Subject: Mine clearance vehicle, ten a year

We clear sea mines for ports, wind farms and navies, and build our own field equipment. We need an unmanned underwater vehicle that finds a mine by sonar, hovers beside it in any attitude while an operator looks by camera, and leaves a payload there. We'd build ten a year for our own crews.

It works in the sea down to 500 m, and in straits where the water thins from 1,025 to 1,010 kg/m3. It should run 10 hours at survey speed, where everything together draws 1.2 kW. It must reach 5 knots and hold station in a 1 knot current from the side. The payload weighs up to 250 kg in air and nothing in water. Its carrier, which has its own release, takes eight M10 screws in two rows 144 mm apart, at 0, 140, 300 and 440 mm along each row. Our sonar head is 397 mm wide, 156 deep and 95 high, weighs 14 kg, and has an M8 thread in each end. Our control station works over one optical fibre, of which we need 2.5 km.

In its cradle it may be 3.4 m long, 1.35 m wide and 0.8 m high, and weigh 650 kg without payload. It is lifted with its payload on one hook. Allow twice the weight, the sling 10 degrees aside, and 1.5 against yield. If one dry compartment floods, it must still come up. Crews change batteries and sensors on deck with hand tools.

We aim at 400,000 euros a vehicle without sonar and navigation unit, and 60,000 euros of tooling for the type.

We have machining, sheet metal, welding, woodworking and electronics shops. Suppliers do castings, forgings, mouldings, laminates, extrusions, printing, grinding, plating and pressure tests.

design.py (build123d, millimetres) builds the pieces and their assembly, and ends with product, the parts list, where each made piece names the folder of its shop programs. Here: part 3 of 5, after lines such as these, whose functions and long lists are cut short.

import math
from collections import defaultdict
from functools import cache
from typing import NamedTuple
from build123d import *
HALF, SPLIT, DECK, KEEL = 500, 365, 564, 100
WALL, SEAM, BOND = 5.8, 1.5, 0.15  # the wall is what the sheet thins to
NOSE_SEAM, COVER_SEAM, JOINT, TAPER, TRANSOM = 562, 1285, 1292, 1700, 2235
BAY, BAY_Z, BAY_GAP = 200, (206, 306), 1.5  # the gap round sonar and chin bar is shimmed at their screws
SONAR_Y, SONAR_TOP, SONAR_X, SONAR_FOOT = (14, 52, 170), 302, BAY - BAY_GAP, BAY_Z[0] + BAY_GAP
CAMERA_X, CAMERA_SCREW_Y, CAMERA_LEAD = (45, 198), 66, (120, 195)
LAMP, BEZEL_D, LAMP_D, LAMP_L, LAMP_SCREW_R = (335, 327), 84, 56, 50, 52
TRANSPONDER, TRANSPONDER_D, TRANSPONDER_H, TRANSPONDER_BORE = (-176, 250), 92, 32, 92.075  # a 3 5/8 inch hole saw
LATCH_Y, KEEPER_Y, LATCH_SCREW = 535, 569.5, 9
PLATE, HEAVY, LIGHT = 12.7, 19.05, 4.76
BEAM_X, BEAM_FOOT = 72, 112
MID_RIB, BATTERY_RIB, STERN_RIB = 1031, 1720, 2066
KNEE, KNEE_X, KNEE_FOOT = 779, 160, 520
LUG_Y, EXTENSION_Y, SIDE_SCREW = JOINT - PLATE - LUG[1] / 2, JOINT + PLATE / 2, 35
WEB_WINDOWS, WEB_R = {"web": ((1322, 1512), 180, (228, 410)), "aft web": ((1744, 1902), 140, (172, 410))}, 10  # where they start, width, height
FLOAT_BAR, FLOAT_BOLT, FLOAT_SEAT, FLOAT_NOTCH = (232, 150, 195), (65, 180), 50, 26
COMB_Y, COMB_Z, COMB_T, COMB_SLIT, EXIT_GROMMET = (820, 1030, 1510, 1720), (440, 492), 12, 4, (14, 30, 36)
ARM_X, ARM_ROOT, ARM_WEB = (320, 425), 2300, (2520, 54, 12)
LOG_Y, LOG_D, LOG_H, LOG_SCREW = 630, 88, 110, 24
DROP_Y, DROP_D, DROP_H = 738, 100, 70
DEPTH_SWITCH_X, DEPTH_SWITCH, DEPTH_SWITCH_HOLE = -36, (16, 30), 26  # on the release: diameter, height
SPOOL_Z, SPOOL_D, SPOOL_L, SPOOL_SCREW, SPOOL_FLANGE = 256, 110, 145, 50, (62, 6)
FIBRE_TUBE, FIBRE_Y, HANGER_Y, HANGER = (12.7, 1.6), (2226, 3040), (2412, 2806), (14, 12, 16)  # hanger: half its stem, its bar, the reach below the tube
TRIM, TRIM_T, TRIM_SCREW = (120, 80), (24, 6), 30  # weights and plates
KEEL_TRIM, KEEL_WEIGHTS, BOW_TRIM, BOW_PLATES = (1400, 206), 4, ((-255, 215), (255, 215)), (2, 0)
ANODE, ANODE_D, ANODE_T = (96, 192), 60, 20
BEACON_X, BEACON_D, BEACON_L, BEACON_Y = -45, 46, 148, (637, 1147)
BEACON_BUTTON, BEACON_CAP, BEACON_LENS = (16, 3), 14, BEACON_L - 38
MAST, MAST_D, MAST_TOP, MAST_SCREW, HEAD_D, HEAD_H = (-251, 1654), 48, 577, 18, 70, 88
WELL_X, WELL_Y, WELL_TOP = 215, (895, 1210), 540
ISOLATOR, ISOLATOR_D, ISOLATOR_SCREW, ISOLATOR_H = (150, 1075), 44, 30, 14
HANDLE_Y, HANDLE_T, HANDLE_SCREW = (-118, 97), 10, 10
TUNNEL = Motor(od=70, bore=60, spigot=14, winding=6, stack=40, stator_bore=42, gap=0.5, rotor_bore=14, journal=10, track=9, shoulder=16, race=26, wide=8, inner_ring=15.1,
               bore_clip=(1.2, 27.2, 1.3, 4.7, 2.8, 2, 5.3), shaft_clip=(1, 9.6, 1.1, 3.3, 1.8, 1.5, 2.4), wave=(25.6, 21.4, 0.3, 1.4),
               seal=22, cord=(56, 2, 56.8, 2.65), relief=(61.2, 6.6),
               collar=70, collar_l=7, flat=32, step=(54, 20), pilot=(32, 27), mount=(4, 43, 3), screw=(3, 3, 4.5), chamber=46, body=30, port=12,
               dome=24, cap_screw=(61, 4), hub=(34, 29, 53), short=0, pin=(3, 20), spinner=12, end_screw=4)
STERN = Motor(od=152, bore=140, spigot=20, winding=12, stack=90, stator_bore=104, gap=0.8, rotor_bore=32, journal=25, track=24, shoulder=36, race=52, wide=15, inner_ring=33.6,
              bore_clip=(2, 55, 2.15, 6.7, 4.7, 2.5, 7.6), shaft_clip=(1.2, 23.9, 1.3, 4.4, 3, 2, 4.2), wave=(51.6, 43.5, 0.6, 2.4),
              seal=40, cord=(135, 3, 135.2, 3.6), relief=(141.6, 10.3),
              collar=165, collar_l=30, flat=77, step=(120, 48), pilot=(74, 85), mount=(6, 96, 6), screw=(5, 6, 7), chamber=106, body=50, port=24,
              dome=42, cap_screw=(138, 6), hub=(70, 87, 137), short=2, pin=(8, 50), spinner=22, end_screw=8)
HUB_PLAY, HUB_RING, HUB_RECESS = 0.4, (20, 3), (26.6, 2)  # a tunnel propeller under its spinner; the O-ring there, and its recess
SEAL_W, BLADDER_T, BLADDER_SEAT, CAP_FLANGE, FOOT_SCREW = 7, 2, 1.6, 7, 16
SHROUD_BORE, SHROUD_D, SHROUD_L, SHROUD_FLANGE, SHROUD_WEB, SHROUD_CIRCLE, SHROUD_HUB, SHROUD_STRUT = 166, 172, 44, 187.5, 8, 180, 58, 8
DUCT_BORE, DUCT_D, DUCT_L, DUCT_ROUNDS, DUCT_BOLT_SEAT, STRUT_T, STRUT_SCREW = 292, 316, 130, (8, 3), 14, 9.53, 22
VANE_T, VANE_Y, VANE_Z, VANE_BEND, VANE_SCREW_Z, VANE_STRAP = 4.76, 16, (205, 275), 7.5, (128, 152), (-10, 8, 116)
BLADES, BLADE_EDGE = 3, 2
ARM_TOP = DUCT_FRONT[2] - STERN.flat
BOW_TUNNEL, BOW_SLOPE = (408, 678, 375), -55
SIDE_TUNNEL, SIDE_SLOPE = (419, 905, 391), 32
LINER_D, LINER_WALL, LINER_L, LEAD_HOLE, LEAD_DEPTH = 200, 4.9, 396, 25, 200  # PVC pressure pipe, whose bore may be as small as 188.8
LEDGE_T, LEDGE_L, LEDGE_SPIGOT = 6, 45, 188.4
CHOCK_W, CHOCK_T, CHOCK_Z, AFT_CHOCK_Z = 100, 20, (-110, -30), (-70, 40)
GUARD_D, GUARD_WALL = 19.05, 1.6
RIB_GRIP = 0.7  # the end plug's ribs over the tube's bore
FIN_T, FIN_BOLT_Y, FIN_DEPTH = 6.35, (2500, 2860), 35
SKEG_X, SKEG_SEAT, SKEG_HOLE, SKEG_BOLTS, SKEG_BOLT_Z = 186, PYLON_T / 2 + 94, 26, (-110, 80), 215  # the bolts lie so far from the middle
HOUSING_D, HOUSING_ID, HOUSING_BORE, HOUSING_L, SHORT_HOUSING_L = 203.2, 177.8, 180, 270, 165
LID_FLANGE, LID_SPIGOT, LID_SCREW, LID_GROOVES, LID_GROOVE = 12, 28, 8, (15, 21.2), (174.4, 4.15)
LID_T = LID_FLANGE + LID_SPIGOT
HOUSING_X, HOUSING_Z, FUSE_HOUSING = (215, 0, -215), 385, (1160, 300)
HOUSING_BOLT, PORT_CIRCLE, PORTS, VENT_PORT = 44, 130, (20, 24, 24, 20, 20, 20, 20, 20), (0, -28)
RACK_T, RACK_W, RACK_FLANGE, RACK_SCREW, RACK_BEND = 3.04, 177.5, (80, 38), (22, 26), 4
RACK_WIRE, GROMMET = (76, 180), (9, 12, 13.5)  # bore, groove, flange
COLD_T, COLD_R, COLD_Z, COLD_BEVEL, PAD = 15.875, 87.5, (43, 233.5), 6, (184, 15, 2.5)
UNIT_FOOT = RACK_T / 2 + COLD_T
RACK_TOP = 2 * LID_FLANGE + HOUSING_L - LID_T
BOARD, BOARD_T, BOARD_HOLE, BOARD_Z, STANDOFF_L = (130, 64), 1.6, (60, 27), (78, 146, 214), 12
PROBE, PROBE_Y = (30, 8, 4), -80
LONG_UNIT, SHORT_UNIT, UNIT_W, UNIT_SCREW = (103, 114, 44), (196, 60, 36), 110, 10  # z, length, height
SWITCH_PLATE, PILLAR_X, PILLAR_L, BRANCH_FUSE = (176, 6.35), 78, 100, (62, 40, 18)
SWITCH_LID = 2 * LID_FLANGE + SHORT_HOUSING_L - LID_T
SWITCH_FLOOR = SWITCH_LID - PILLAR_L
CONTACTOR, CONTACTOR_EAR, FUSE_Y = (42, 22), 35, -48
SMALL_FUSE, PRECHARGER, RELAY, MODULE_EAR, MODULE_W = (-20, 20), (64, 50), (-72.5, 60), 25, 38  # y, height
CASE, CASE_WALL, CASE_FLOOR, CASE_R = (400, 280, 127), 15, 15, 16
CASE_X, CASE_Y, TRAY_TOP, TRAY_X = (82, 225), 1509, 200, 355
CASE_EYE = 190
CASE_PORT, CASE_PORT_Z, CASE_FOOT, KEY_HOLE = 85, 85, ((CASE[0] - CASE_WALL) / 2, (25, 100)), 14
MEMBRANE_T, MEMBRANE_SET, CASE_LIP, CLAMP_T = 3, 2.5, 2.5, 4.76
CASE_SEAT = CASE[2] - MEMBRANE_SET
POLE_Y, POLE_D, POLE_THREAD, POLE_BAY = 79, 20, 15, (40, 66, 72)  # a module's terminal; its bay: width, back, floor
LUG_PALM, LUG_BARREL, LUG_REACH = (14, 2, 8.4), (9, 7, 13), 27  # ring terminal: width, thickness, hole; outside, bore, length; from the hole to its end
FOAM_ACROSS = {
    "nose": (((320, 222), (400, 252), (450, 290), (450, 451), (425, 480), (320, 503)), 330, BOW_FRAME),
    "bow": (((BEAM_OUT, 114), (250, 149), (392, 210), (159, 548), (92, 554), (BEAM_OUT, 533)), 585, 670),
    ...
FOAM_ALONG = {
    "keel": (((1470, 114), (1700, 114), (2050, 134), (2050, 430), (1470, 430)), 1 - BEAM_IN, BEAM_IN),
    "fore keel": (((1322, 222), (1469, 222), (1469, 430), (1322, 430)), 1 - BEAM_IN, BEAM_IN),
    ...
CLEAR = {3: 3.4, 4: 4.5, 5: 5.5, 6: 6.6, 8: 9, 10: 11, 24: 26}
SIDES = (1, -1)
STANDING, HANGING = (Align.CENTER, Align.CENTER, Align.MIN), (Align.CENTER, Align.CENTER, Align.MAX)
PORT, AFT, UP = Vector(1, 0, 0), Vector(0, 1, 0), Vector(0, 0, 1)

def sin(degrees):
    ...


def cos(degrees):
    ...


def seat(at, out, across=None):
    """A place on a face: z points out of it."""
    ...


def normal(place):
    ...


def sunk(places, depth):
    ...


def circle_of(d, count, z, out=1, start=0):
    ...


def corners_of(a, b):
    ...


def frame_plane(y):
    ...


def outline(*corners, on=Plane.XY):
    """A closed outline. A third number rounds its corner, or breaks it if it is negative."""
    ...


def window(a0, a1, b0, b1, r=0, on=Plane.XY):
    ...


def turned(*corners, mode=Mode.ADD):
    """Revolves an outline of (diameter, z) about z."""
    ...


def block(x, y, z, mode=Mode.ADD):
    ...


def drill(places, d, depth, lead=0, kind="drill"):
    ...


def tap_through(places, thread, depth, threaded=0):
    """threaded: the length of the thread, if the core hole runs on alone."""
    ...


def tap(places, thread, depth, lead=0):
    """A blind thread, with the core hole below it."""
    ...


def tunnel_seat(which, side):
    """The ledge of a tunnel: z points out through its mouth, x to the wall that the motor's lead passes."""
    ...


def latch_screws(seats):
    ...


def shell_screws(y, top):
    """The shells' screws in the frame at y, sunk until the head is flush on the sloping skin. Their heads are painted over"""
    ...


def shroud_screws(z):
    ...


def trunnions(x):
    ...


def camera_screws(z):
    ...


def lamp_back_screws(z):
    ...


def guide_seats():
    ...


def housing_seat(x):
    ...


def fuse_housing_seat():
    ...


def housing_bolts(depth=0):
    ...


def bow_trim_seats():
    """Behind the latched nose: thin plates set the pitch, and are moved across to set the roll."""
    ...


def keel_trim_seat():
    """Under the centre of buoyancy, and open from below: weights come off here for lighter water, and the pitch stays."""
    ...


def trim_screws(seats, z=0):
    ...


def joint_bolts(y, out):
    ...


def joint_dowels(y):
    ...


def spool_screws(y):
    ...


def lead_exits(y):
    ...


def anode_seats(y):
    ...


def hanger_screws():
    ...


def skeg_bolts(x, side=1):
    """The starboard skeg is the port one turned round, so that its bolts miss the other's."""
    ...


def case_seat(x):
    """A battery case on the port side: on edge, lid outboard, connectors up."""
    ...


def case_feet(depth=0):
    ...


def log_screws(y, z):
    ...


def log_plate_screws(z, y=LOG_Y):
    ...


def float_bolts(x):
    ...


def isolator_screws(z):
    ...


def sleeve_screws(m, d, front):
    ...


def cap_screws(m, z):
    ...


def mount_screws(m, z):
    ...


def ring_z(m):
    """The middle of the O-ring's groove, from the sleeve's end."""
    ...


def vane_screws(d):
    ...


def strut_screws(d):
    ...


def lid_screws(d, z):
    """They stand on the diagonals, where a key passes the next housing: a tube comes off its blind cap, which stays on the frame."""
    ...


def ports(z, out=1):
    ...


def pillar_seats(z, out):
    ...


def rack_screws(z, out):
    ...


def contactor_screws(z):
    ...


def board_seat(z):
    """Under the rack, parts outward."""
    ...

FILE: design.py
def board_holes(z):
    return [Pos(x, y, z) for x, y in corners_of(*BOARD_HOLE)]


def unit_seat(unit):
    return seat((0, UNIT_FOOT, unit[0]), (0, 1, 0), PORT)


def unit_screws(unit, depth=0):
    return [seat((x, y, -depth), -UP) for x, y in corners_of(UNIT_W / 2 - UNIT_SCREW, unit[1] / 2 - UNIT_SCREW)]


def grommet_seats(y):
    return [seat((side * RACK_WIRE[0], y, RACK_WIRE[1]), AFT) for side in SIDES]


@cache
def make_rack():
    """It hangs on the port cap and is drawn out with it; its long edges ride in the tube."""
    (wide, high), t, outer = RACK_FLANGE, RACK_T / 2, RACK_BEND + RACK_T
    with BuildPart() as rack:
        extrude(window(-RACK_W / 2, RACK_W / 2, LID_T + 2, RACK_TOP - outer - 1, 4, frame_plane(-t)), RACK_T, dir=AFT)
        extrude(outline((-t, RACK_TOP - outer - 2), (-t, RACK_TOP, outer), (high, RACK_TOP), (high, RACK_TOP - RACK_T), (t, RACK_TOP - RACK_T, RACK_BEND), (t, RACK_TOP - outer - 2),
                        on=Plane.YZ), wide / 2, both=True)
        drill(rack_screws(RACK_TOP, 1), CLEAR[5], RACK_T)
        drill(grommet_seats(t), GROMMET[1], RACK_T)
        drill([board_seat(z) * at for z in BOARD_Z for at in board_holes(0)], 4.2, STANDOFF_L)
        drill([unit_seat(unit) * at for unit in (LONG_UNIT, SHORT_UNIT) for at in unit_screws(unit, COLD_T + RACK_T)], CLEAR[4], RACK_T)
    return rack.part


def cold_edge(side):
    """The middle of a bevelled edge of the cold plate, which faces the tube's wall."""
    y = UNIT_FOOT - COLD_T / 2
    return seat((side * round(math.sqrt(COLD_R**2 - y**2), 1), y, sum(COLD_Z) / 2), (side * cos(COLD_BEVEL), sin(COLD_BEVEL), 0), UP)


@cache
def make_cold_plate():
    """It takes the units' 260 W to the honed tube through a gap pad on each milled edge, squeezed by 0.45 to 0.7.
    Plate, pads, tube and water put them about 15, 15 and 9 K over the sea: 39 in all."""
    with BuildPart() as plate:
        extrude(window(-HOUSING_D / 2, HOUSING_D / 2, *COLD_Z, on=frame_plane(RACK_T / 2)), COLD_T, dir=AFT)
        for side in SIDES:
            split(bisect_by=Plane(cold_edge(side)), keep=Keep.BOTTOM)
        drill(grommet_seats(UNIT_FOOT), GROMMET[1], COLD_T)
        drill([unit_seat(unit) * at for unit in (LONG_UNIT, SHORT_UNIT) for at in unit_screws(unit, COLD_T)], CLEAR[4], COLD_T)
    return plate.part


@cache
def make_board():
    with BuildPart() as board:
        with BuildSketch():
            Rectangle(*BOARD)
        extrude(amount=BOARD_T)
        drill(board_holes(BOARD_T), 3.2, BOARD_T)
    return board.part


def make_drive_board():
    return make_board()


def make_supervisor_board():
    return make_board()


# ================================================================ Batteries, all
def clamp_screws(z):
    a, b = (CASE[0] - CASE_WALL) / 2, (CASE[1] - CASE_WALL) / 2
    return [Pos(k * (a - 20) / 2, side * b, z) for side in SIDES for k in range(-2, 3)] + [Pos(side * a, k * b / 2.6, z) for side in SIDES for k in SIDES]


def case_ports():
    """In the top wall: the minus connector, the plus one, and between them the relief valve, in the filling port."""
    return [seat((x, CASE[1] / 2, CASE_PORT_Z), (0, 1, 0), PORT) for x in (-CASE_PORT, CASE_PORT, 0)]

def pole_seats():
    """The module's terminals, minus and plus: z points to the lid, x to the connector."""
    return [seat((x, POLE_Y, CASE_PORT_Z - LUG_BARREL[0] / 2), UP, AFT) for x in (-CASE_PORT, CASE_PORT)]


def case_eyes():
    """Over the end walls: a case is lifted by two hooks."""
    return [seat((side * CASE_EYE, CASE[1] / 2, CASE[2] / 2), (0, 1, 0), UP) for side in SIDES]


def case_outline(inset, z=0):
    a, b = CASE[0] / 2 - inset, CASE[1] / 2 - inset
    return window(-a, a, -b, b, CASE_R if inset else 0, Plane.XY.offset(z))


@cache
def make_battery_case():
    """The clamp frame stops on the lip, which sets the lid's squeeze. The feet are tapped into the end walls."""
    with BuildPart() as case:
        extrude(case_outline(0), CASE[2], dir=UP)
        extrude(case_outline(CASE_WALL, CASE_FLOOR), CASE[2], dir=UP, mode=Mode.SUBTRACT)
        extrude(case_outline(CASE_LIP, CASE_SEAT), MEMBRANE_SET, dir=UP, mode=Mode.SUBTRACT)
        tap(clamp_screws(CASE_SEAT), 5, 14.5)
        tap(case_feet() + case_eyes(), 6, 17)
        tap_through(case_ports()[:2], 20, CASE_WALL)
        tap_through(case_ports()[2:], 12, CASE_WALL)
    return case.part


@cache
def make_battery_lid():
    """The case is filled with oil until the lid bulges 5 mm; it gives with the oil's volume, so that the case bears no pressure."""
    with BuildPart() as lid:
        extrude(case_outline(CASE_LIP + 0.4), MEMBRANE_T, dir=UP)
        drill(clamp_screws(MEMBRANE_T), CLEAR[5], MEMBRANE_T)
    return lid.part


@cache
def make_lid_clamp():
    with BuildPart() as clamp:
        extrude(case_outline(0), CLAMP_T, dir=UP)
        extrude(case_outline(CASE_WALL + 4), CLAMP_T, dir=UP, mode=Mode.SUBTRACT)
        drill(clamp_screws(CLAMP_T), CLEAR[5], CLAMP_T)
    return clamp.part


# ================================================================ Bought parts
HEADS = {"ISO4762": {3: (5.5, 3), 4: (7, 4), 5: (8.5, 5), 6: (10, 6), 8: (13, 8), 10: (16, 10)}, "ISO7380": {4: (7.6, 2.2), 5: (9.5, 2.75), 6: (10.5, 3.3), 8: (14, 4.4)}}
KEYS = {3: 2, 4: 2.5, 5: 3, 6: 4, 8: 5, 10: 6}
NUTS = {("ISO10511", 6): (10, 5.2, 7), ("ISO10511", 10): (16, 8.4, 11.4), ("ISO10511", 24): (36, 21.5, 28.7), ("ISO4035", 24): (36, 12, 12)}


def hexagon(flats, z, height, mode=Mode.ADD):
    with BuildSketch(Plane.XY.offset(z)) as sketch:
        RegularPolygon(flats / 2, 6, major_radius=False)
    extrude(sketch.sketch, height, dir=UP, mode=mode)


@cache
def make_screw(kind, d, length):
    with BuildPart() as screw:
        if kind == "ISO10642":
            top, head = 0, [(d, -0.62 * d), (2.24 * d, 0), (0, 0)]
        else:
            wide, top = HEADS[kind][d]
            head = [(d, 0), (wide, 0), (wide, top, -0.1 * d), (0, top)] if kind == "ISO4762" else [(d, 0), (wide, 0), (wide, 0.15 * top), (0.8 * wide, 0.65 * top), (0.5 * wide, top), (0, top)]
        turned((0, -length), (d, -length, -0.12 * d), *head)
        hexagon(KEYS[d], top - 0.4 * d, d, Mode.SUBTRACT)
    return screw.part


@cache
def make_set_screw(d, length):
    with BuildPart() as screw:
        turned((0, -length), (d, -length, -0.1 * d), (d, 0), (0, 0))
        hexagon(d / 2, -0.65 * d, d, Mode.SUBTRACT)
    return screw.part


EYE_BOLT = (6, 13, 20, 6, 36, 20)  # DIN 580: thread, its length, collar, its height, the ring's outside and inside


@cache
def make_eye_bolt():
    d, length, collar, high, outer, inner = EYE_BOLT
    with BuildPart() as bolt:
        turned((0, -length), (d, -length, -0.6), (d, 0), (collar, 0), (collar, 0.45 * high), (0.28 * (outer - inner), high), (0, high))
        with Locations(Location((0, 0, outer / 2), (90, 0, 0))):
            Torus((outer + inner) / 4, (outer - inner) / 4)
    return bolt.part


@cache
def make_pillar():
    with BuildPart() as pillar:
        hexagon(8, 0, PILLAR_L)
        turned((0, -8), (5, -8, -0.5), (5, 0), (0, 0))
        drill([Pos(0, 0, PILLAR_L)], 5, 13)
    return pillar.part


@cache
def make_nut(kind, d):
    flats, high, whole = NUTS[kind, d]
    with BuildPart() as nut:
        hexagon(flats, 0, high)
        Cylinder(0.45 * flats, whole, align=STANDING)
        drill([Pos(0, 0, whole)], d, whole)
    return nut.part


@cache
def make_ring(bore, outside, start, end, edge=0):
    """Washers, inserts, standoffs, bearing rings and rotors."""
    with BuildPart() as ring:
        turned((bore, start, -edge), (outside, start, -edge), (outside, end, -edge), (bore, end, -edge))
    return ring.part


@cache
def make_pin(d, length):
    with BuildPart() as pin:
        turned((0, 0), (d, 0, -0.1 * d), (d, length, -0.1 * d), (0, length))
    return pin.part


@cache
def make_spring_pin(d, length):
    with BuildPart() as pin:
        add(make_ring(0.6 * d, d, 0, length, 0.06 * d))
        block((0, d), (-0.05 * d, 0.05 * d), (0, length), Mode.SUBTRACT)
    return pin.part


@cache
def make_o_ring(bore, cord):
    with BuildPart() as ring:
        Torus((bore + cord) / 2, cord / 2)
    return ring.part


@cache
def make_wave_washer(m):
    """Its three crests press on the outer ring."""
    outside, bore, sheet, high = m.wave
    swing = (high - sheet) / 2
    rim = lambda d: Edge.make_spline([(d / 2 * cos(t), d / 2 * sin(t), swing * (1 + cos(3 * t))) for t in range(0, 360, 10)], periodic=True)
    with BuildPart() as washer:
        extrude(Face.make_surface_from_curves(rim(bore), rim(outside)), sheet, dir=UP)
    return washer.part


@cache
def make_grommet(sizes, panel):
    (bore, groove, flange), t = sizes, panel / 2
    with BuildPart() as grommet:
        turned((bore, -t - 2), (flange, -t - 2, -0.8), (flange, -t), (groove, -t), (groove, t), (flange, t), (flange, t + 2, -0.8), (bore, t + 2))
    return grommet.part


@cache
def make_shaft_seal(m):
    r, h, w = m.track / 2, (m.seal - m.track) / 2, SEAL_W
    case = [(0.93, 0), (1, 0.1), (1, 0.9), (0.93, 1), (0.76, 1), (0.72, 0.95), (0.72, 0.28)]
    lip = [(0.3, 0.28), (0.25, 0.42), (0.3, 0.56), (0.4, 0.66), (0.3, 0.76), (0.36, 0.88), (0.3, 0.95), (0.23, 0.95), (0, 0.72), (0.205, 0.28), (0.01, 0.06), (0.01, 0)]
    with BuildPart() as seal:
        turned(*[(2 * (r + a * h), b * w) for a, b in case], *[(2 * (r + a * w), b * w) for a, b in lip])
    return seal.part


@cache
def make_circlip(m, in_bore):
    thick, groove, _, lug, web, hole, gap = m.bore_clip if in_bore else m.shaft_clip
    r, way = groove / 2, -1 if in_bore else 1
    with BuildPart() as clip:
        with BuildSketch():
            Circle(r if in_bore else r + 0.8 * web)
            Circle(r - 0.8 * web if in_bore else r, mode=Mode.SUBTRACT)
            with Locations(*[(side * (gap / 2 + hole), -math.sqrt((r + way * 0.55 * lug) ** 2 - (gap / 2 + hole) ** 2)) for side in SIDES]):
                Circle(0.45 * lug)
                Circle(hole / 2, mode=Mode.SUBTRACT)
            Rectangle(gap, groove, align=(Align.CENTER, Align.MAX), mode=Mode.SUBTRACT)
        extrude(amount=thick)
    return clip.part


@cache
def make_stator(m):
    start, end, coil = m.stack_z, m.stack_z + m.stack, m.bore - 5
    with BuildPart() as stator:
        turned((m.stator_bore, start), (m.stator_bore + 2, start), (m.stator_bore + 2, start - m.winding, -1.5), (coil, start - m.winding, -1.5), (coil, start), (m.bore, start),
               (m.bore, end), (coil, end), (coil, end + m.winding, -1.5), (m.stator_bore + 2, end + m.winding, -1.5), (m.stator_bore + 2, end), (m.stator_bore, end))
    return stator.part


def make_rotor(m):
    return make_ring(m.rotor_bore, m.stator_bore - 2 * m.gap, m.stack_z, m.stack_z + m.stack, 0.3)


# Wet-mate bulkhead connectors, with the lead's moulded plug on them: thread length, hexagon, body, height
# Each service has its own insert and key, and so have the battery's plus and minus. Ports that share a key have the same use for each pin
CONNECTOR = {12: (8, 16, 14, 24), 20: (15, 24, 22, 50), 24: (15, 30, 28, 50)}
ELBOW_Z, ELBOW_REACH = {12: 16, 20: 21}, {12: 18, 20: 34}


@cache
def make_connector(thread, elbow):
    length, flats, body, high = CONNECTOR[thread]
    with BuildPart() as connector:
        turned((0, -length), (thread, -length, -0.8), (thread, 0), (0, 0))
        hexagon(flats, 0, 0.4 * thread)
        if elbow:
            turned((0, 0), (body, 0), (body, ELBOW_Z[thread] + body / 2, body / 3), (0, ELBOW_Z[thread] + body / 2))
            with Locations(seat((0, 0, ELBOW_Z[thread]), PORT)):
                Cone(body / 2 - 1, body / 2 - 2, ELBOW_REACH[thread], align=STANDING)
        else:
            turned((0, 0), (body, 0), (body, 0.65 * high), (body - 5, high), (0, high))
    return connector.part


PLUG = {12: (12, 17, 3, 6), 20: (14, 25, 4, 10), 24: (14, 29, 4, 12)}  # DIN 908: length, collar, its height, key


@cache
def make_plug(thread):
    length, collar, high, key = PLUG[thread]
    with BuildPart() as plug:
        turned((0, -length), (thread, -length, -1), (thread, 0), (collar, 0), (collar, high, -0.5), (0, high))
        hexagon(key, high - 7, 7, Mode.SUBTRACT)
    return plug.part


@cache
def make_capped_plug(d, high):
    """An M12 plug with a hexagon, under a relief valve's cap, a pressure switch or a zinc anode."""
    with BuildPart() as plug:
        turned((0, -PLUG[12][0]), (12, -PLUG[12][0], -1), (12, 0), (d, 0), (d, high, 2), (0, high))
        hexagon(17, 0, 6)
    return plug.part


@cache
def make_depth_sensor():
    with BuildPart() as sensor:
        turned((0, -15), (20, -15, -0.8), (20, 0), (22, 0), (22, 34, -2), (6, 34), (6, 30), (0, 30))
        hexagon(24, 0, 8)
    return sensor.part


@cache
def make_sonar():
    front, step, back = SONAR_Y
    with BuildPart() as sonar:
        extrude(outline((front, SONAR_FOOT, 12), (back, SONAR_FOOT), (back, SONAR_TOP, 6), (step, SONAR_TOP, 4), (step, 256), (front, 252, 8), on=Plane.YZ), SONAR_X, both=True)
        for z, bevel in ((SONAR_FOOT, 10), (BAY_Z[1], -10)):
            for side in SIDES:
                extrude(outline((side * (SONAR_X - 10), z), (side * SONAR_X, z), (side * SONAR_X, z + bevel), on=Plane.XZ), back, dir=AFT, mode=Mode.SUBTRACT)
        drill(trunnions(SONAR_X), 8, 20)
        drill(camera_screws(SONAR_FOOT), 6, 14)
    return sonar.part


@cache
def make_camera():
    (inner, outer), top = CAMERA_X, SONAR_FOOT
    with BuildPart() as camera:
        extrude(outline((inner, top), (inner + 22, 166, 16), (inner + 50, 158, 30), (outer, 184, 6), (outer, top), on=frame_plane(SONAR_Y[0] + 4)), 66, dir=AFT)
        drill(camera_screws(top - 14), 11, 0, 50)
        drill(camera_screws(top - 14), CLEAR[6], 14)
    return camera.part


@cache
def make_lamp():
    with BuildPart() as lamp:
        turned((0, -LAMP_L), (LAMP_D, -LAMP_L, -1), (LAMP_D, 0, -1), (0, 0))
        drill(lamp_back_screws(-LAMP_L), 4, 12)
    return lamp.part


@cache
def make_lamp_dome():
    with BuildPart() as dome:
        with Locations((0, 0, -11)):
            Sphere(25)
        split(bisect_by=Plane.XY)
    return dome.part


@cache
def make_transponder():
    with BuildPart() as puck:
        turned((0, -TRANSPONDER_H), (TRANSPONDER_D, -TRANSPONDER_H, -1), (TRANSPONDER_D, 0, -1), (0, 0))
    return puck.part


@cache
def make_beacon(start=-BEACON_BUTTON[1], end=BEACON_L):
    """From its button, by switch cap and body, to its lens or radome."""
    (button, proud), neck = BEACON_BUTTON, BEACON_D - 6
    seam = [(BEACON_D, BEACON_CAP - 0.8), (BEACON_D - 1.6, BEACON_CAP), (BEACON_D, BEACON_CAP + 0.8)]
    with BuildPart() as beacon:
        turned((0, -proud), (button, -proud, 1), (button, 0), (BEACON_D, 0, 6), *seam, (BEACON_D, BEACON_LENS - 2), (neck, BEACON_LENS), (neck, BEACON_L, 10), (0, BEACON_L))
        block((-BEACON_D, BEACON_D), (-BEACON_D, BEACON_D), (start, end), Mode.INTERSECT)
    return beacon.part


@cache
def make_antenna():
    """On its foot it stands 115 mm out of the water when the vehicle has surfaced."""
    with BuildPart() as head:
        turned((0, 0), (HEAD_D, 0, -1), (HEAD_D, HEAD_H, 4), (0, HEAD_H))
        drill([seat((0, side * MAST_SCREW, 0), -UP) for side in SIDES], 4, 11)
    return head.part


@cache
def make_doppler_log():
    with BuildPart() as log:
        turned((0, 0), (LOG_D, 0, -5), (LOG_D, LOG_H, -1), (0, LOG_H))
        drill(log_screws(0, LOG_H), 6, 12)
    return log.part


@cache
def make_drop_release():
    with BuildPart() as release:
        turned((0, DROP_H), (DROP_D, DROP_H, -1), (DROP_D, LOG_H, -1), (0, LOG_H))
        drill(log_screws(0, LOG_H), 6, 12)
        drill([Pos(DEPTH_SWITCH_X, 0, LOG_H)], 12, 14)
    return release.part


@cache
def make_drop_weight():
    with BuildPart() as weight:
        turned((0, 0), (DROP_D, 0, 5), (DROP_D, DROP_H, -1), (0, DROP_H))
    return weight.part


@cache
def make_fibre_eye():
    d, wall = FIBRE_TUBE
    with BuildPart() as eye:
        turned((5, -6, 1), (d - 2 * wall - 0.1, -6), (d - 2 * wall - 0.1, 0), (d, 0), (d, 4, 0.8), (5, 4, 2.8))
    return eye.part


@cache
def make_fibre_spool():
    """A cartridge that is drawn out astern."""
    half, thick = SPOOL_FLANGE
    with BuildPart() as spool:
        turned((0, -SPOOL_L), (SPOOL_D, -SPOOL_L, -3), (SPOOL_D, 0), (0, 0))
        extrude(window(-half, half, -half, half, 12), thick, dir=UP)
        drill([Pos(0, 0, thick)], 14, 30)
        drill([Pos(x, y, thick) for x, y in corners_of(SPOOL_SCREW, SPOOL_SCREW)], CLEAR[6], thick)
    return spool.part


@cache
def make_anode():
    with BuildPart() as anode:
        turned((CLEAR[8], 0), (ANODE_D, 0), (ANODE_D - 8, ANODE_T, 4), (18, ANODE_T), (18, ANODE_T - 12), (CLEAR[8], ANODE_T - 12))
    return anode.part


@cache
def make_tube_plug():
    bore = GUARD_D - 2 * GUARD_WALL
    with BuildPart() as plug:
        ribs = [corner for z in (2, 5.5, 9) for corner in ((bore - 1.5, z), (bore + RIB_GRIP, z), (bore + RIB_GRIP, z + 1), (bore - 1.5, z + 2.5))]
        turned((4, -3), (GUARD_D - 0.2, -3, 1.5), (GUARD_D - 0.2, 0), (bore - 1.5, 0), *ribs, (4, 11.5))
    return plug.part


@cache
def make_trim_weight(thick):
    with BuildPart() as weight:
        Box(*TRIM, thick, align=STANDING)
        fillet(weight.edges().filter_by(Axis.Z), 8)
        drill(trim_screws([HERE], thick), CLEAR[8], thick)
    return weight.part


@cache
def make_isolator():
    with BuildPart() as isolator:
        turned((0, -45), (ISOLATOR_D, -45, -2), (ISOLATOR_D, 0), (74, 0), (74, 4, -1), (40, 4), (40, ISOLATOR_H, -1), (0, ISOLATOR_H))
        drill(circle_of(2 * ISOLATOR_SCREW, 4, 4, start=45), CLEAR[4], 4)
        drill(circle_of(2 * HANDLE_SCREW, 2, ISOLATOR_H, start=90), 6, 12)
    return isolator.part


LATCH_PLATE, LATCH_REACH = 2, KEEPER_Y - LATCH_Y


@cache
def make_latch_base():
    """A base with two ears, and the bail that the lever draws over the keeper's horn."""
    with BuildPart() as base:
        extrude(window(-14, 14, -52, 8, 3), LATCH_PLATE, dir=UP)
        for side in SIDES:
            extrude(outline((-50, 1), (-14, 1), (-20, 16, 4), (-36, 16, 6), on=Plane.YZ.offset(side * 10)), 2, dir=PORT * side)
        block((-10, 10), (-26, -20), (8, 14))
        block((-2.2, 2.2), (-22, LATCH_REACH - 6), (8, 12.4))
        extrude(window(-4.9, 4.9, LATCH_REACH - 7, LATCH_REACH + 6.5, 2, Plane.XY.offset(8)), 4.4, dir=UP)
        block((-2.4, 2.4), (LATCH_REACH - 4, LATCH_REACH + 3.4), (0, 20), Mode.SUBTRACT)
        drill(latch_screws([Pos(0, 0, LATCH_PLATE)]), CLEAR[4], LATCH_PLATE)
    return base.part


@cache
def make_latch_lever():
    with BuildPart() as lever:
        extrude(outline((-103, 3, 1), (-103, 7, 1), (-60, 14, 30), (-27, 17, 3), (-27, LATCH_PLATE), (-60, LATCH_PLATE), on=Plane.YZ), 10, both=True)
    return lever.part


@cache
def make_latch_keeper():
    with BuildPart() as keeper:
        extrude(window(-14, 14, -5, 5, 2), LATCH_PLATE, dir=UP)
        block((-2, 2), (-3, 3), (0, 15))
        drill(latch_screws([Pos(0, 0, LATCH_PLATE)]), CLEAR[4], LATCH_PLATE)
    return keeper.part


@cache
def make_unit(unit):
    """A cased drive, converter or computer on the rack."""
    with BuildPart() as case:
        extrude(window(-UNIT_W / 2, UNIT_W / 2, -unit[1] / 2, unit[1] / 2, 4), unit[2], dir=UP)
        drill(unit_screws(unit), 4, 8)
    return case.part


@cache
def make_bought_board():
    with BuildPart() as board:
        add(make_board())
        block((-50, 50), (-26, 26), (BOARD_T, 22))
    return board.part


@cache
def make_gap_pad(*size):
    with BuildPart() as pad:
        Box(*size, align=STANDING)
    return pad.part


@cache
def make_leak_probe():
    with BuildPart() as probe:
        Box(*PROBE, align=HANGING)
    return probe.part


@cache
def make_contactor():
    with BuildPart() as contactor:
        extrude(window(-8, 8, -CONTACTOR_EAR - 7, CONTACTOR_EAR + 7, 7), 4, dir=UP)
        turned((0, 0), (54, 0), (54, 56, -3), (0, 56))
        with Locations((-13, 0, 56), (13, 0, 56)):
            Cylinder(4, 10, align=STANDING)
        drill([Pos(0, side * CONTACTOR_EAR, 4) for side in SIDES], CLEAR[5], 4)
    return contactor.part


@cache
def make_fuse():
    with BuildPart() as fuse:
        extrude(window(-CONTACTOR[0] - 8, CONTACTOR[0] + 8, -14, 14, 4), 4, dir=UP)
        block((-32, 32), (-12, 12), (4, 16))
        with Locations(seat((0, 0, 24), PORT)):
            Cylinder(11, 56)
        drill([Pos(side * CONTACTOR[0], 0, 4) for side in SIDES], CLEAR[5], 4)
    return fuse.part


@cache
def make_branch_fuse():
    """Two cartridges in one holder, fed at its top."""
    with BuildPart() as fuse:
        Box(*BRANCH_FUSE, align=STANDING)
        seats = [Pos(side * RACK_SCREW[0], 0, 4) for side in SIDES]
        drill(seats, 10, 0, BRANCH_FUSE[2])
        drill(seats, CLEAR[5], 4)
    return fuse.part


@cache
def make_module(high):
    """A potted case with two ears."""
    with BuildPart() as module:
        extrude(window(-MODULE_EAR - 6, MODULE_EAR + 6, -10, 10, 3), 4, dir=UP)
        extrude(window(-MODULE_W / 2, MODULE_W / 2, -10, 10, 2), high, dir=UP)
        drill([Pos(side * MODULE_EAR, 0, 4) for side in SIDES], CLEAR[5], 4)
    return module.part


@cache
def make_battery_module():
    """Each terminal stands in a bay that is open to the lid."""
    wide, back, floor = POLE_BAY
    with BuildPart() as module:
        extrude(case_outline(CASE_WALL + 0.4, CASE_FLOOR), CASE_SEAT - CASE_FLOOR - 0.5, dir=UP)
        for at in pole_seats():
            x, _, top = at.position
            block((x - wide / 2, x + wide / 2), (back, CASE[1] / 2), (floor, CASE[2]), Mode.SUBTRACT)
            with Locations(at):
                Cylinder(POLE_D / 2, top - floor, align=HANGING)
        drill(pole_seats(), 8, POLE_THREAD)
    return module.part


@cache
def make_ring_terminal():
    (wide, thick, hole), (d, bore, length) = LUG_PALM, LUG_BARREL
    mouth = seat((LUG_REACH, 0, d / 2), PORT)
    with BuildPart() as lug:
        Cylinder(wide / 2, thick, align=STANDING)
        block((0, wide / 2), (-wide / 2, wide / 2), (0, thick))
        extrude(outline((wide / 2, 0), (LUG_REACH - length, 0), (LUG_REACH - length, d - 1), (wide / 2 + 2, thick), (wide / 2, thick), on=Plane.XZ), d / 2 - 0.5, both=True)
        with Locations(mouth):
            Cylinder(d / 2 - 0.02, length, align=HANGING)
        drill([mouth], bore, length - 1)
        drill([Pos(0, 0, thick)], hole, thick)
    return lug.part


# ================================================================ Putting it together
PLACES, JOINS, BODIES, JOINTS, DRIVES, CABLES = defaultdict(list), [], {"hull": []}, [], [], []
SCREW_NAMES = {"ISO4762": "Cap screw", "ISO7380": "Button screw", "ISO10642": "Countersunk screw"}
CAP, BUTTON, FLUSH = SCREW_NAMES
HERE, FLOOR = Location(), Pos(0, 0, FIN_DEPTH)


def xyz(v):
    return [round(c, 4) for c in Vector(v)]


def turned_round(y):
    return Pos(0, y, 0) * Rot(0, 0, 180) * Pos(0, -y, 0)


def turned_over(z):
    return Pos(0, 0, z) * Rot(0, 180, 0) * Pos(0, 0, -z)


class Group:
    """What is built on one bench: it keeps the copies' places, their joins and the order."""

    def __init__(self, name, at=HERE):
        self.name, self.at, self.steps = name, at, []

    def way(self, way):
        return xyz((self.at * Pos(Vector(way).normalized())).position - self.at.position)

    def copy(self, piece, at=HERE, body=None, **joins):
        PLACES[piece].append(FLOOR * self.at * at)
        name = f"{piece}-{len(PLACES[piece])}"
        JOINS.extend([name, other, kind] for kind, others in joins.items() for other in ([others] if isinstance(others, str) else others))
        if body:
            BODIES.setdefault(body, []).append(name)
        return name

    def step(self, copies, way=None, travel=0):
        self.steps.append({"put": copies, **({"from": self.way(way), "travel": travel} if way else {})})

    def put(self, piece, at=HERE, way=None, travel=0, body=None, **joins):
        name = self.copy(piece, at, body, **joins)
        self.step([name], way, travel)
        return name

    def fit(self, piece, seats, travel, body=None, **joins):
        """Small parts, each along the z of its seat."""
        alike = defaultdict(list)
        for at in seats:
            alike[tuple(xyz(normal(at)))].append(self.copy(piece, at, body, **joins))
        for way, copies in alike.items():
            self.step(copies, way, travel)
        return [name for copies in alike.values() for name in copies]

    def screw(self, kind, d, length, seats, body=None, locked=False):
        return self.fit(f"{SCREW_NAMES[kind]} M{d}x{length}" + ", thread lock" * locked, seats, length + 3, body)

    def mount(self, group, way=None, travel=0):
        self.steps.append({"group": group.name, "steps": group.steps})
        self.step([f"@{group.name}"], way, travel)


def cable(d, *corners, at=HERE, finish="black rubber"):
    """A cable along straight runs; each corner is bent at 3.3 diameters."""
    points = [(FLOOR * at * Pos(Vector(corner))).position for corner in corners]
    ways = [(b - a).normalized() for a, b in zip(points, points[1:])]
    through = [(points[0], ways[0])]
    for point, before, after in zip(points[1:], ways, ways[1:]):
        cut = 3.3 * d * math.tan(math.radians(before.get_angle(after)) / 2)
        through += [(point - before * cut, before), (point + after * cut, after)]
    through.append((points[-1], ways[-1]))
    CABLES.append({"d": d, "finish": finish, "through": [["hull", xyz(point), xyz(way)] for point, way in through]})


def spot(place, x=0, y=0, z=0):
    return (place * Pos(x, y, z)).position


def thruster(m, name, at, side=1):
    size, bench = "Stern" if m is STERN else "Tunnel", Group(name, at)
    race = "Bearing 6205" if m is STERN else "Bearing 6000"
    cone = bench.put(f"{size} motor cone")
    bench.put(f"{size} motor O-ring", Pos(0, 0, -ring_z(m)), -UP, 12)
    spindle = Group(f"{name} shaft", at)
    shaft = spindle.put(f"{size} motor shaft", body=name)

    def bearing(z, **held):
        return [bench.copy(f"{race} outer ring", Pos(0, 0, z), **held), bench.copy(f"{race} inner ring", Pos(0, 0, z), name, press=shaft)]

    for z in (m.bearing_z, m.bearing_z + m.wide):
        spindle.step(bearing(z, press=cone), UP, m.hub[2] + m.spigot)
    spindle.put(f"{size} shaft circlip", Pos(0, 0, m.bearing_z + 2 * m.wide), UP, m.hub[2], name, snap=shaft)
    bench.mount(spindle, -UP, m.hub[2] + m.spigot + 5)
    bench.put(f"{size} bore circlip", Pos(0, 0, m.clip_z), -UP, m.length, snap=cone)
    rotor = bench.put(f"{size} motor rotor", HERE, -UP, 1.5 * m.stack, name, glue=shaft)
    tail = Group(f"{name} support", at)
    support = tail.put(f"{size} motor support")
    # The tail bearing is pressed on by its inner ring while the cone's nose is still open: the shaft stands on an anvil, and the pair carries none of the force
    bench.step(bearing(m.tail_bearing_z, glue=[support] * (m is TUNNEL)), -UP, m.spigot + 5)  # the small one is bonded under its spring's preload
    bench.put(f"{size} shaft seal", seat((0, 0, m.pilot[1]), -UP), UP, m.hub[2] - m.hub[1] + 15, press=cone)
    barrel = Group(f"{name} sleeve", at)
    sleeve = barrel.put(f"{size} motor sleeve")
    stator = barrel.put(f"{size} motor stator", HERE, UP, m.length, glue=sleeve)
    bench.mount(barrel, -UP, m.length)
    bench.screw(FLUSH, m.screw[0], 16 if m is STERN else 10, sleeve_screws(m, m.od, True), locked=True)
    tail.put(f"{size} wave washer", Pos(0, 0, m.spring_z), UP, m.spigot)
    tail.put(f"{size} motor O-ring", Pos(0, 0, ring_z(m) - m.length), UP, 12)
    lead, fill = [seat((k * m.flat, 0, m.port_z), PORT * k, -UP) for k in (side, -side)]
    tail.fit("Motor connector M24" if m is STERN else "Elbow connector M12", [lead], 20)
    tail.fit("Plug M24" if m is STERN else "Anode plug M12", [fill], 20)  # a tunnel motor has no metal path to the frame's anodes
    bench.mount(tail, -UP, m.spigot + 5)
    bench.screw(FLUSH, m.screw[0], 16 if m is STERN else 10, sleeve_screws(m, m.od, False), locked=True)
    bench.put(f"{size} motor bladder", HERE, -UP, 10)
    bench.put(f"{size} motor cap", HERE, -UP, m.dome)
    bench.screw(CAP, m.screw[0], 16 if m is STERN else 12, cap_screws(m, m.back - CAP_FLANGE), locked=True)
    bench.put(f"{size} drive pin", seat((-m.pin[1] / 2, 0, m.pin_z), PORT), PORT, m.pin[1], name, press=shaft)
    if m is STERN:
        ring, spider, turn = Group(f"{name} duct", at), Group(f"{name} spider", at), Rot(0, 0, 90 + 90 * side)
        duct, hub = ring.put("Duct", turn), spider.put("Duct hub")
        ring.fit("Insert M4", vane_screws(DUCT_D), 10, press=duct)
        for k in range(BLADES):
            spider.put("Duct strut", turn * Rot(0, 0, 360 * k / BLADES), UP, 40, weld=hub)
        ring.mount(spider, -UP, 45)
        ring.screw(FLUSH, 5, 25, [turn * screw for screw in strut_screws(DUCT_D)], locked=True)
        bench.mount(ring, UP, 100)
        bench.screw(CAP, 6, 25, mount_screws(m, m.step[1] + DUCT_BOLT_SEAT), locked=True)
    else:
        bench.put("Shroud", HERE, UP, 40)
        bench.screw(FLUSH, 4, 16, mount_screws(m, m.step[1] + SHROUD_WEB), locked=True)
    bench.put("Tunnel propeller" if m is TUNNEL else "Port propeller" if side > 0 else "Starboard propeller", HERE, UP, 2 * (m.hub[2] - m.hub[1]), name)
    if m is TUNNEL:
        bench.put("Hub O-ring", Pos(0, 0, m.hub[2] - (HUB_PLAY + HUB_RECESS[1]) / 2), UP, 20, name)
    bench.put(f"{size} spinner", HERE, UP, 50, name)
    bench.screw(FLUSH, m.end_screw, 5 * m.end_screw, [Pos(0, 0, m.hub[2] + m.spinner)], name, locked=True)
    if m is STERN:
        bench.put("Vane", HERE, UP, 80)
        bench.screw(BUTTON, 4, 10, vane_screws(DUCT_D + 2 * VANE_T), locked=True)
    JOINTS.append({"name": name, "type": "hinge", "on": "hull", "moves": name, "at": xyz(spot(FLOOR * at)), "axis": bench.way(UP)})
    rated, peak, rpm = (34, 70, 1400) if m is STERN else (1.9, 2.4, 2000)  # the small one's peak is what its board's 12 A give
    DRIVES.append({"joint": name, "by": [stator, rotor], "rated": rated, "peak": peak, "speed": 6 * rpm})
    way, coil = (m.race + m.chamber) / 4 + 0.5, m.stack_z - m.winding / 2
    d = 3 if m is STERN else 2
    run, end = [(side * m.chamber / 3, 0, m.port_z), (0, way, m.port_z), (0, way, coil - m.winding / 2)], Vector(0, m.stator_bore / 2 + 3, coil + 2)
    for colour, thick, (a, b) in (("red", d, (-1, -1)), ("yellow", d, (0, 0)), ("blue", d, (1, 1)), ("grey", 1.5, (1, -1))):  # three phases and the Hall sensors
        apart = Vector(side * a, b, a) * 0.75 * d
        cable(thick, (side * (m.flat - CONNECTOR[m.port][0]), apart.Y, m.port_z + apart.Z), *[Vector(corner) + apart for corner in run], end + PORT * apart.X + UP * apart.Z,
              at=at, finish=f"{colour} plastic")
    return bench


def housing(name, at, length, contents, fittings):
    """contents hangs its parts on the port cap; fittings names what each port takes."""
    bench, top = Group(name, at), length + 2 * LID_FLANGE
    flipped, lid = Pos(0, 0, top) * Rot(0, 180, 0), Group(f"{name} lid", at)
    bench.put("Housing blind cap")
    cap = lid.put("Housing port cap", flipped)
    for z in LID_GROOVES:
        ring = Pos(0, 0, LID_FLANGE + z + LID_GROOVE[1] / 2)
        bench.put("Housing O-ring", ring, UP, 20)
        lid.put("Housing O-ring", flipped * ring, -UP, 20)
    for piece, place in zip(fittings, ports(top)):
        lid.fit(piece, [place], 20)
    lid.fit("Relief valve M12", [Pos(*VENT_PORT, top)], 20)
    lid.put("Leak probe", Pos(0, PROBE_Y, top - LID_T), -UP, 10, glue=cap)
    contents(lid)
    bench.put("Housing tube" if length == HOUSING_L else "Fuse housing tube", Pos(0, 0, LID_FLANGE), UP, 40)
    bench.screw(FLUSH, 5, 20, lid_screws(HOUSING_D, LID_FLANGE + LID_SCREW))
    bench.mount(lid, UP, length)
    bench.screw(FLUSH, 5, 20, lid_screws(HOUSING_D, top - LID_FLANGE - LID_SCREW))
    return bench


def racked(units, boards):
    def contents(lid):
        tray = Group(f"{lid.name} rack", lid.at)
        rack = tray.put("Rack")
        tray.fit("Standoff M3", [board_seat(z) * at for z in BOARD_Z for at in board_holes(-STANDOFF_L)], 15, press=rack)
        lid.mount(tray, -UP, 20)
        lid.screw(CAP, 5, 12, rack_screws(RACK_TOP - RACK_T, -1), locked=True)
        sink = Group(f"{lid.name} cold plate", lid.at)
        plate = sink.put("Cold plate")
        sink.fit("Gap pad", [cold_edge(side) for side in SIDES], 10, glue=plate)
        lid.mount(sink, AFT, 70)
        lid.fit("Grommet", grommet_seats(COLD_T / 2), 25, snap=rack)
        for piece, unit in zip(units, (LONG_UNIT, SHORT_UNIT)):
            lid.put(piece, unit_seat(unit), AFT, 70)
            lid.screw(BUTTON, 4, 25, [unit_seat(unit) * at for at in unit_screws(unit, COLD_T + RACK_T)], locked=True)
        for piece, z in zip(boards, BOARD_Z):
            if piece == "Converter 24 V":  # its 20 W go through the pad to rack and cold plate: 8 K
                lid.fit("Converter pad", [board_seat(z) * Pos(0, 0, RACK_T - STANDOFF_L)], 90, glue=rack)
            lid.put(piece, board_seat(z), -AFT, 90)
            lid.screw(CAP, 3, 8, [board_seat(z) * at for at in board_holes(BOARD_T)])

    return contents


def switchgear(lid):
    lid.fit("Branch fuse", [seat((0, RACK_SCREW[1], SWITCH_LID), -UP, PORT)], 20)
    lid.screw(CAP, 5, 12, rack_screws(SWITCH_LID - 4, -1), locked=True)
    lid.fit("Pillar M5", pillar_seats(SWITCH_LID, -1), 12)
    panel = Group(f"{lid.name} plate", lid.at)
    panel.put("Switch plate")
    for side in SIDES:
        panel.put("Contactor", Pos(side * CONTACTOR[0], CONTACTOR[1], SWITCH_FLOOR), UP, 70)
    for piece, y in (("Main fuse", FUSE_Y), ("Control fuse", SMALL_FUSE[0]), ("Precharger", PRECHARGER[0]), ("Control relay", RELAY[0])):
        panel.put(piece, Pos(0, y, SWITCH_FLOOR), UP, 70)
    panel.screw(CAP, 5, 12, contactor_screws(SWITCH_FLOOR + 4), locked=True)
    lid.mount(panel, -UP, 80)
    lid.screw(FLUSH, 5, 16, pillar_seats(SWITCH_FLOOR - SWITCH_PLATE[1], -1), locked=True)


def battery(name, at, aims):
    """aims: the points at which its fore and aft elbows are turned. A connector is screwed in with its tail free; then the tail's lug is bolted down from the open side."""
    bench = Group(name, at)
    bench.put("Battery case")
    bench.put("Battery module", HERE, UP, CASE[2])
    ends = {}
    for place, pole, piece, colour in zip(case_ports(), pole_seats(), ("Minus elbow connector M20", "Elbow connector M20"), ("black", "red")):
        fore = spot(at * place).Y < CASE_Y
        aim = spot(at.inverse(), *aims[0 if fore else 1]) - place.position
        elbow = seat(place.position, AFT, aim - AFT * aim.Y)
        bench.fit(piece, [elbow], 20)
        wall, socket = spot(place, z=-CASE_WALL), spot(pole, LUG_REACH + 4, POLE_BAY[0] / 2 - 6, LUG_BARREL[0] / 2)
        cable(7, wall, spot(pole, LUG_REACH - LUG_BARREL[2] + 1, 0, LUG_BARREL[0] / 2), at=at, finish=f"{colour} plastic")
        cable(2, wall - PORT * 6, socket, (socket.X, socket.Y, POLE_BAY[2]), at=at, finish="grey plastic")  # CAN
        ends[fore] = spot(at * elbow, ELBOW_REACH[20], 0, ELBOW_Z[20])
    bench.fit("Ring terminal M8", pole_seats(), 50)
    bench.fit("Washer M8", sunk(pole_seats(), -LUG_PALM[1]), 50)
    bench.screw(CAP, 8, 16, sunk(pole_seats(), -LUG_PALM[1] - 1.6))
    bench.fit("Relief valve M12", case_ports()[2:], 20)
    bench.fit("Eye bolt M6", case_eyes(), 16)
    bench.put("Battery lid", Pos(0, 0, CASE_SEAT), UP, 20)
    bench.put("Lid clamp", Pos(0, 0, CASE[2]), UP, 20)
    bench.screw(BUTTON, 5, 20, clamp_screws(CASE[2] + CLAMP_T))
    return bench, ends[True], ends[False]

def frames(hull):
    """Two weldments, dowelled and bolted together. Gives the copies that other things are bonded to."""
    fore, aft, part = Group("fore frame"), Group("aft frame"), {}
    flip = lambda side, y: HERE if side > 0 else turned_round(y)
    across = lambda side: Pos((side - 1) * BEAM_X, 0, 0)
    part["bow"] = fore.put("Bow frame")
    for side in SIDES:
        part["fore beam", side] = fore.put("Port fore beam" if side > 0 else "Starboard fore beam", across(side), AFT, 30, weld=part["bow"])
    beams = [part["fore beam", side] for side in SIDES]
    fore.put("Log bracket", HERE, -UP, 120, weld=beams)
    joint = fore.put("Joint frame", Pos(0, -PLATE, 0), AFT, 30, weld=beams)
    for side in SIDES:
        part[MID_RIB, side] = fore.put("Mid rib", flip(side, MID_RIB), PORT * side, 430, weld=part["fore beam", side])
        fore.put("Deck knee", flip(side, KNEE), PORT * side, 30, weld=part["fore beam", side])
        fore.put("Float bar", Pos((side - 1) * (FLOAT_BAR[0] - PLATE / 2), 0, 0), -UP, 80, weld=[part[MID_RIB, side], joint])
    for at in sunk(shell_screws(LUG_Y, True) + shell_screws(LUG_Y, False), WALL + 0.1):
        fore.put("Shell lug", at, -AFT, 30, weld=joint)
    fore.put("Well floor", HERE, UP, 40, weld=[part["fore beam", 1], part[MID_RIB, 1]])
    mate = part["extension"] = aft.put("Extension frame")
    for side in SIDES:
        part["aft beam", side] = aft.put("Aft beam", across(side), AFT, 30, weld=mate)
    part["transom"] = aft.put("Transom", HERE, AFT, 30, weld=[part["aft beam", side] for side in SIDES])
    aft.put("Trim bracket", HERE, -UP, 120, weld=[part["aft beam", side] for side in SIDES])
    part["boom"] = aft.put("Tail boom", HERE, AFT, 30, weld=part["transom"])
    hangers = [aft.put("Fibre hanger", Pos(0, y, 0), -UP, 30, weld=part["boom"]) for y in HANGER_Y]
    aft.put("Tail pylon", HERE, -UP, 30, weld=hangers)
    for side in SIDES:
        beam, over = part["aft beam", side], lambda z: HERE if side > 0 else turned_over(z)
        for piece, y in (("Battery rib", BATTERY_RIB), ("Stern rib", STERN_RIB)):
            part[y, side] = aft.put(piece, flip(side, y), PORT * side, 430, weld=beam)
        aft.put("Battery tray", over(TRAY_TOP - LIGHT / 2), PORT * side, 430, weld=[beam, mate, part[BATTERY_RIB, side]])
        arm = aft.put("Motor arm", over(ARM_TOP - HEAVY / 2), AFT, 180, weld=[part["transom"], part[STERN_RIB, side]])
        aft.put("Arm web", Pos(side * sum(ARM_X) / 2, 0, 0), -UP, 30, weld=[arm, part["transom"]])
    hull.mount(fore)
    hull.fit("Spring pin 10x24", joint_dowels(JOINT - 12), 30, press=joint)
    hull.mount(aft, AFT, 30)
    hull.screw(CAP, 10, 40, joint_bolts(JOINT - PLATE, -1))
    hull.fit("Lock nut M10", joint_bolts(JOINT + PLATE, 1), 20)
    hull.fit("Guide pin", guide_seats(), 25, press=part["bow"])
    return part


def trim(hull):
    """585 kg, with the oil, displace 574 litres: in water of 1025 kg/m3 it floats level by 2.9 kg, and by 2.4 at 500 m; the centre of buoyancy is 4.2 mm over that of mass.
    Without the keel weights it floats in water of 1005 kg/m3. The drop weight frees 5.6 kg, more than a flooded housing takes in."""
    heavy, thin = TRIM_T
    for piece, thick, at, count, length in (("Trim weight", heavy, keel_trim_seat(), KEEL_WEIGHTS, 110), *[("Trim plate", thin, *stack, 30) for stack in zip(bow_trim_seats(), BOW_PLATES)]):
        for k in range(count):
            hull.fit(piece, sunk([at], -k * thick), length)
        if count:
            hull.screw(CAP, 8, length, trim_screws([at], count * thick), locked=True)


def electrics(hull, part):
    signal, feed, link, tunnel = "Connector M20", "Feed connector M24", "Link connector M20", "Thruster connector M20"
    switch = ["Minus battery connector M20", feed, feed, "Deck connector M20", "Supply connector M20", "Release connector M20", "Plug M20", "Battery connector M20"]
    plugs = lambda sensor: ["Lamp connector M20", "Motor connector M24", feed, link, tunnel, tunnel, sensor, tunnel]
    drive = racked(("Stern drive", "Converter 48 V"), ["Tunnel drive board"] * 3)
    control = racked(("Inertial navigation unit", "Control computer"), ("Converter 24 V", "Fibre switch", "Supervisor board"))
    for name, x, contents, fittings in (("port drives", HOUSING_X[0], drive, plugs("Depth sensor")),
                                        ("control", HOUSING_X[1], control, [link, "Supply connector M24", "Fibre connector M24", link, *[signal] * 4]),
                                        ("starboard drives", HOUSING_X[2], drive, [plugs(signal)[3 - k] for k in range(len(PORTS))])):
        hull.mount(housing(name, housing_seat(x), HOUSING_L, contents, fittings), -AFT, 360)
        hull.screw(CAP, 8, 35, [housing_seat(x) * at for at in housing_bolts(HEAVY)])
    hull.mount(housing("switchgear", fuse_housing_seat(), SHORT_HOUSING_L, switchgear, switch), PORT, 560)
    hull.screw(CAP, 8, 25, [fuse_housing_seat() * at for at in housing_bolts(PLATE)])
    sounder = Group("velocity log", Pos(0, LOG_Y, KEEL - LIGHT))
    sounder.put("Doppler log")
    sounder.put("Log plate", Pos(0, 0, LOG_H), UP, 20)
    sounder.screw(CAP, 6, 16, log_screws(0, LOG_H + LIGHT), locked=True)
    hull.mount(sounder, -UP, 120)
    hull.screw(CAP, 5, 12, log_plate_screws(KEEL + LOG_H - LIGHT), locked=True)
    drop = Group("drop weight", Pos(0, DROP_Y, KEEL))
    release = drop.copy("Drop weight release")
    drop.step([release, drop.copy("Drop weight", magnet=release)])
    drop.fit("Depth switch", [Pos(DEPTH_SWITCH_X, 0, LOG_H)], 15)
    hull.mount(drop, -UP, 150)
    hull.screw(CAP, 6, 16, log_screws(DROP_Y, KEEL + LOG_H + LIGHT), locked=True)
    hull.put("Fibre spool", seat((0, TRANSOM, SPOOL_Z), AFT, PORT), AFT, SPOOL_L + 10)
    hull.screw(CAP, 6, 16, spool_screws(TRANSOM + SPOOL_FLANGE[1]), locked=True)
    guide = Group("fibre guide", seat((0, FIBRE_Y[0], SPOOL_Z), AFT))
    guide.put("Fibre eye", Pos(0, 0, FIBRE_Y[1] - FIBRE_Y[0]), UP, 10, glue=guide.put("Fibre tube"))
    hull.mount(guide, AFT, HANGER_Y[1] - FIBRE_Y[0] + 20)
    hull.fit("Set screw M6x10, thread lock", hanger_screws(), 13)
    hull.fit("Split grommet", lead_exits(TRANSOM - PLATE / 2), 25, snap=part["transom"])
    hull.fit("Anode", anode_seats(TRANSOM), 40)
    hull.screw(CAP, 8, 20, anode_seats(TRANSOM + ANODE_T - 12))
    hull.put("Isolation plug", Pos(*ISOLATOR, WELL_TOP), UP, 60)
    hull.screw(BUTTON, 4, 8, isolator_screws(WELL_TOP + 4))
    hull.put("Isolation plug handle", Pos(*ISOLATOR, WELL_TOP + ISOLATOR_H), UP, 20)
    handle_seats = [Pos(*ISOLATOR, 0) * at for at in circle_of(2 * HANDLE_SCREW, 2, WELL_TOP + ISOLATOR_H + HANDLE_T, start=90)]
    hull.fit("Large washer M6", handle_seats, 20)
    hull.screw(BUTTON, 6, 20, [at * Pos(0, 0, 1.6) for at in handle_seats])
    ends, top = {}, TRAY_TOP + CASE[1] + ELBOW_Z[20]
    for side in SIDES:
        for x in CASE_X:
            at, inner = (HERE if side > 0 else turned_round(CASE_Y)) * case_seat(x), x == CASE_X[0]
            near, far = (side * (case + CASE_PORT_Z) for case in CASE_X)
            aims = ((far, CASE_Y + CASE_PORT, top), (0, CASE_Y + CASE_PORT, top)) if inner else ((side * 190, 1320, top), (near, CASE_Y - CASE_PORT, top))
            case, *ends[side, inner] = battery(f"battery {len(ends) + 1}", at, aims)
            hull.mount(case, UP, 380)
            hull.screw(CAP, 6, 20, [at * foot for foot in case_feet(LIGHT)], locked=True)
    return ends


def float_place(name, side, shift=0):
    """A float is drawn to port; its fellow is the same block, moved across or turned round."""
    if name in FOAM_ALONG:
        return Pos(-sum(FOAM_ALONG[name][1:]) * (side < 0), shift, 0)
    return Pos(0, shift, 0) * (HERE if side > 0 else turned_round(sum(FOAM_ACROSS[name][1:]) / 2))


def window_floats(hull, part):
    """They fill the frame's windows, ahead of the batteries."""
    for side in SIDES:
        hull.put("Joint float", float_place("joint", side), AFT, 60, glue=part["extension"])
        for y in (MID_RIB, BATTERY_RIB):
            hull.put("Rib float", float_place("rib", side, y - MID_RIB), AFT, 20, glue=part[y, side])
        for name, (starts, *_) in WEB_WINDOWS.items():
            for y in starts:
                hull.put(f"{name.capitalize()} float", float_place(name, side, y - starts[0]), PORT * -side, 20, glue=part["aft beam", side])


def buoyancy(hull, part):
    def bond(name, side, way, travel, to, shift=0):
        return hull.put(f"{name.capitalize()} float", float_place(name, side, shift), way, travel, glue=to)

    for name, beam, way, travel in (("keel", "aft", UP, 450), ("fore keel", "aft", UP, 340), ("belly", "fore", UP, 260), ("sump", "fore", -UP, 100), ("stern", "aft", UP, 240)):
        bond(name, 1, way, travel, part[f"{beam} beam", 1])
    for side in SIDES:
        bond("log", side, UP, 260, part["fore beam", side])
    for y in COMB_Y:
        hull.put("Cable comb", Pos(0, y, 0), UP, 110, glue=[part["fore beam" if y < JOINT else "aft beam", side] for side in SIDES])
    bond("spine", 1, UP, 80, part["aft beam", 1])
    bond("shelf", 1, -PORT, 420, bond("starboard", 1, -PORT, 420, part["fore beam", -1]))
    bond("chine", 1, -UP, 200, part[MID_RIB, 1])  # the switchgear takes a float's room to port: these two make up for it
    bond("arm", 1, PORT, 420, part[STERN_RIB, 1])
    bond("chin", 1, -AFT, 250, part["bow"])
    bond("boom", 1, AFT, 700, part["boom"])
    bond("tail", 1, UP, 30, part["boom"])
    for side in SIDES:
        out, fore, aft = PORT * side, part["fore beam", side], part["aft beam", side]
        skeg = HERE if side > 0 else turned_round(sum(HANGER_Y) / 2)
        hull.put("Skeg float", skeg, out, 100, glue=part["boom"])
        hull.fit("Large washer M8", [skeg * at for at in skeg_bolts(SKEG_SEAT)], 80)
        hull.screw(CAP, 8, 110, [skeg * at for at in skeg_bolts(SKEG_SEAT + 2)], locked=True)
        bond("brow", side, -AFT, 250, part["bow"])
        bond("temple", side, -AFT, 100, bond("nose", side, -AFT, 250, part["bow"]))
        for name, y in (("bow", BOW_TUNNEL[1]), ("side", SIDE_TUNNEL[1])):
            for shift in (0, 2 * y - sum(FOAM_ACROSS[name][1:])):
                bond(name, side, out, 430, fore, shift)
        bond("bay", side, -UP, 100, fore)
        waist, seats = float_place("waist", side), float_bolts(FLOAT_BAR[0] + FLOAT_SEAT)
        hull.put("Waist float", waist, out, 420)
        hull.fit("Large washer M8", [waist * at for at in seats], 80)
        hull.screw(CAP, 8, 65, sunk([waist * at for at in seats], -2), locked=True)
        for name, rib in (("flank", BATTERY_RIB), ("quarter", BATTERY_RIB), ("transom", STERN_RIB)):
            bond(name, side, out, 420, part[rib, side])
        bond("bilge", side, -UP, 100, aft)
        for name in ("ramp", "saddle", "crown"):
            bond(name, side, UP, 400, aft)


def tunnels(hull, part):
    for side, hand in zip(SIDES, ("port", "starboard")):
        for which in ("bow", "side", "aft"):
            at, name = tunnel_seat(which, side), which.capitalize()
            liner, out = Group(f"{hand} {which} liner", at), normal(at)
            ledge = liner.put("Tunnel ledge")
            liner.fit("Insert M4", shroud_screws(0), 10, press=ledge)
            throat = liner.put(f"{hand.capitalize()} aft throat" if which == "aft" else f"{name} throat", HERE, -UP, LEDGE_L, glue=ledge)
            chock = lambda z, toward: seat(spot(at, z=z - CHOCK_T / 2), out, toward)
            if which == "aft":
                mouth = hull.put("Aft mouth", at, out, 260, glue=[part["transom"], ledge])
                for z, pipe in zip(AFT_CHOCK_Z[::-1], (mouth, throat)):
                    hull.put("Aft chock", chock(z, PORT * -side), -out, 300, glue=[part["aft beam", side], pipe])
                hull.mount(liner, -out, 400)
            else:
                frame, toward = (part["bow"], -AFT) if which == "bow" else (part[MID_RIB, side], AFT)
                for z in CHOCK_Z:
                    hull.put(f"{name} chock", chock(z, toward), out, 250, glue=[frame, throat])
                hull.mount(liner, out, 450)
                hull.put(f"{name} mouth", at, out, 160, glue=ledge)
            hull.fit("Lead grommet", [at * seat(((LINER_D - LINER_WALL) / 2 - 0.5, 0, -LEAD_DEPTH), -PORT)], 15, snap=throat)
            hull.mount(thruster(TUNNEL, f"{hand} {which}", at * Pos(0, 0, -TUNNEL.step[1])), out, 360)
            hull.screw(CAP, 4, 16, [at * screw for screw in shroud_screws(SHROUD_WEB)], locked=True)


def counter_floats(hull, part):
    """They lie over the aft tunnels, and go in after them."""
    for side in SIDES:
        for name in ("wedge", "counter"):
            hull.put(f"{name.capitalize()} float", float_place(name, side), UP, 220, glue=part["aft beam", side])
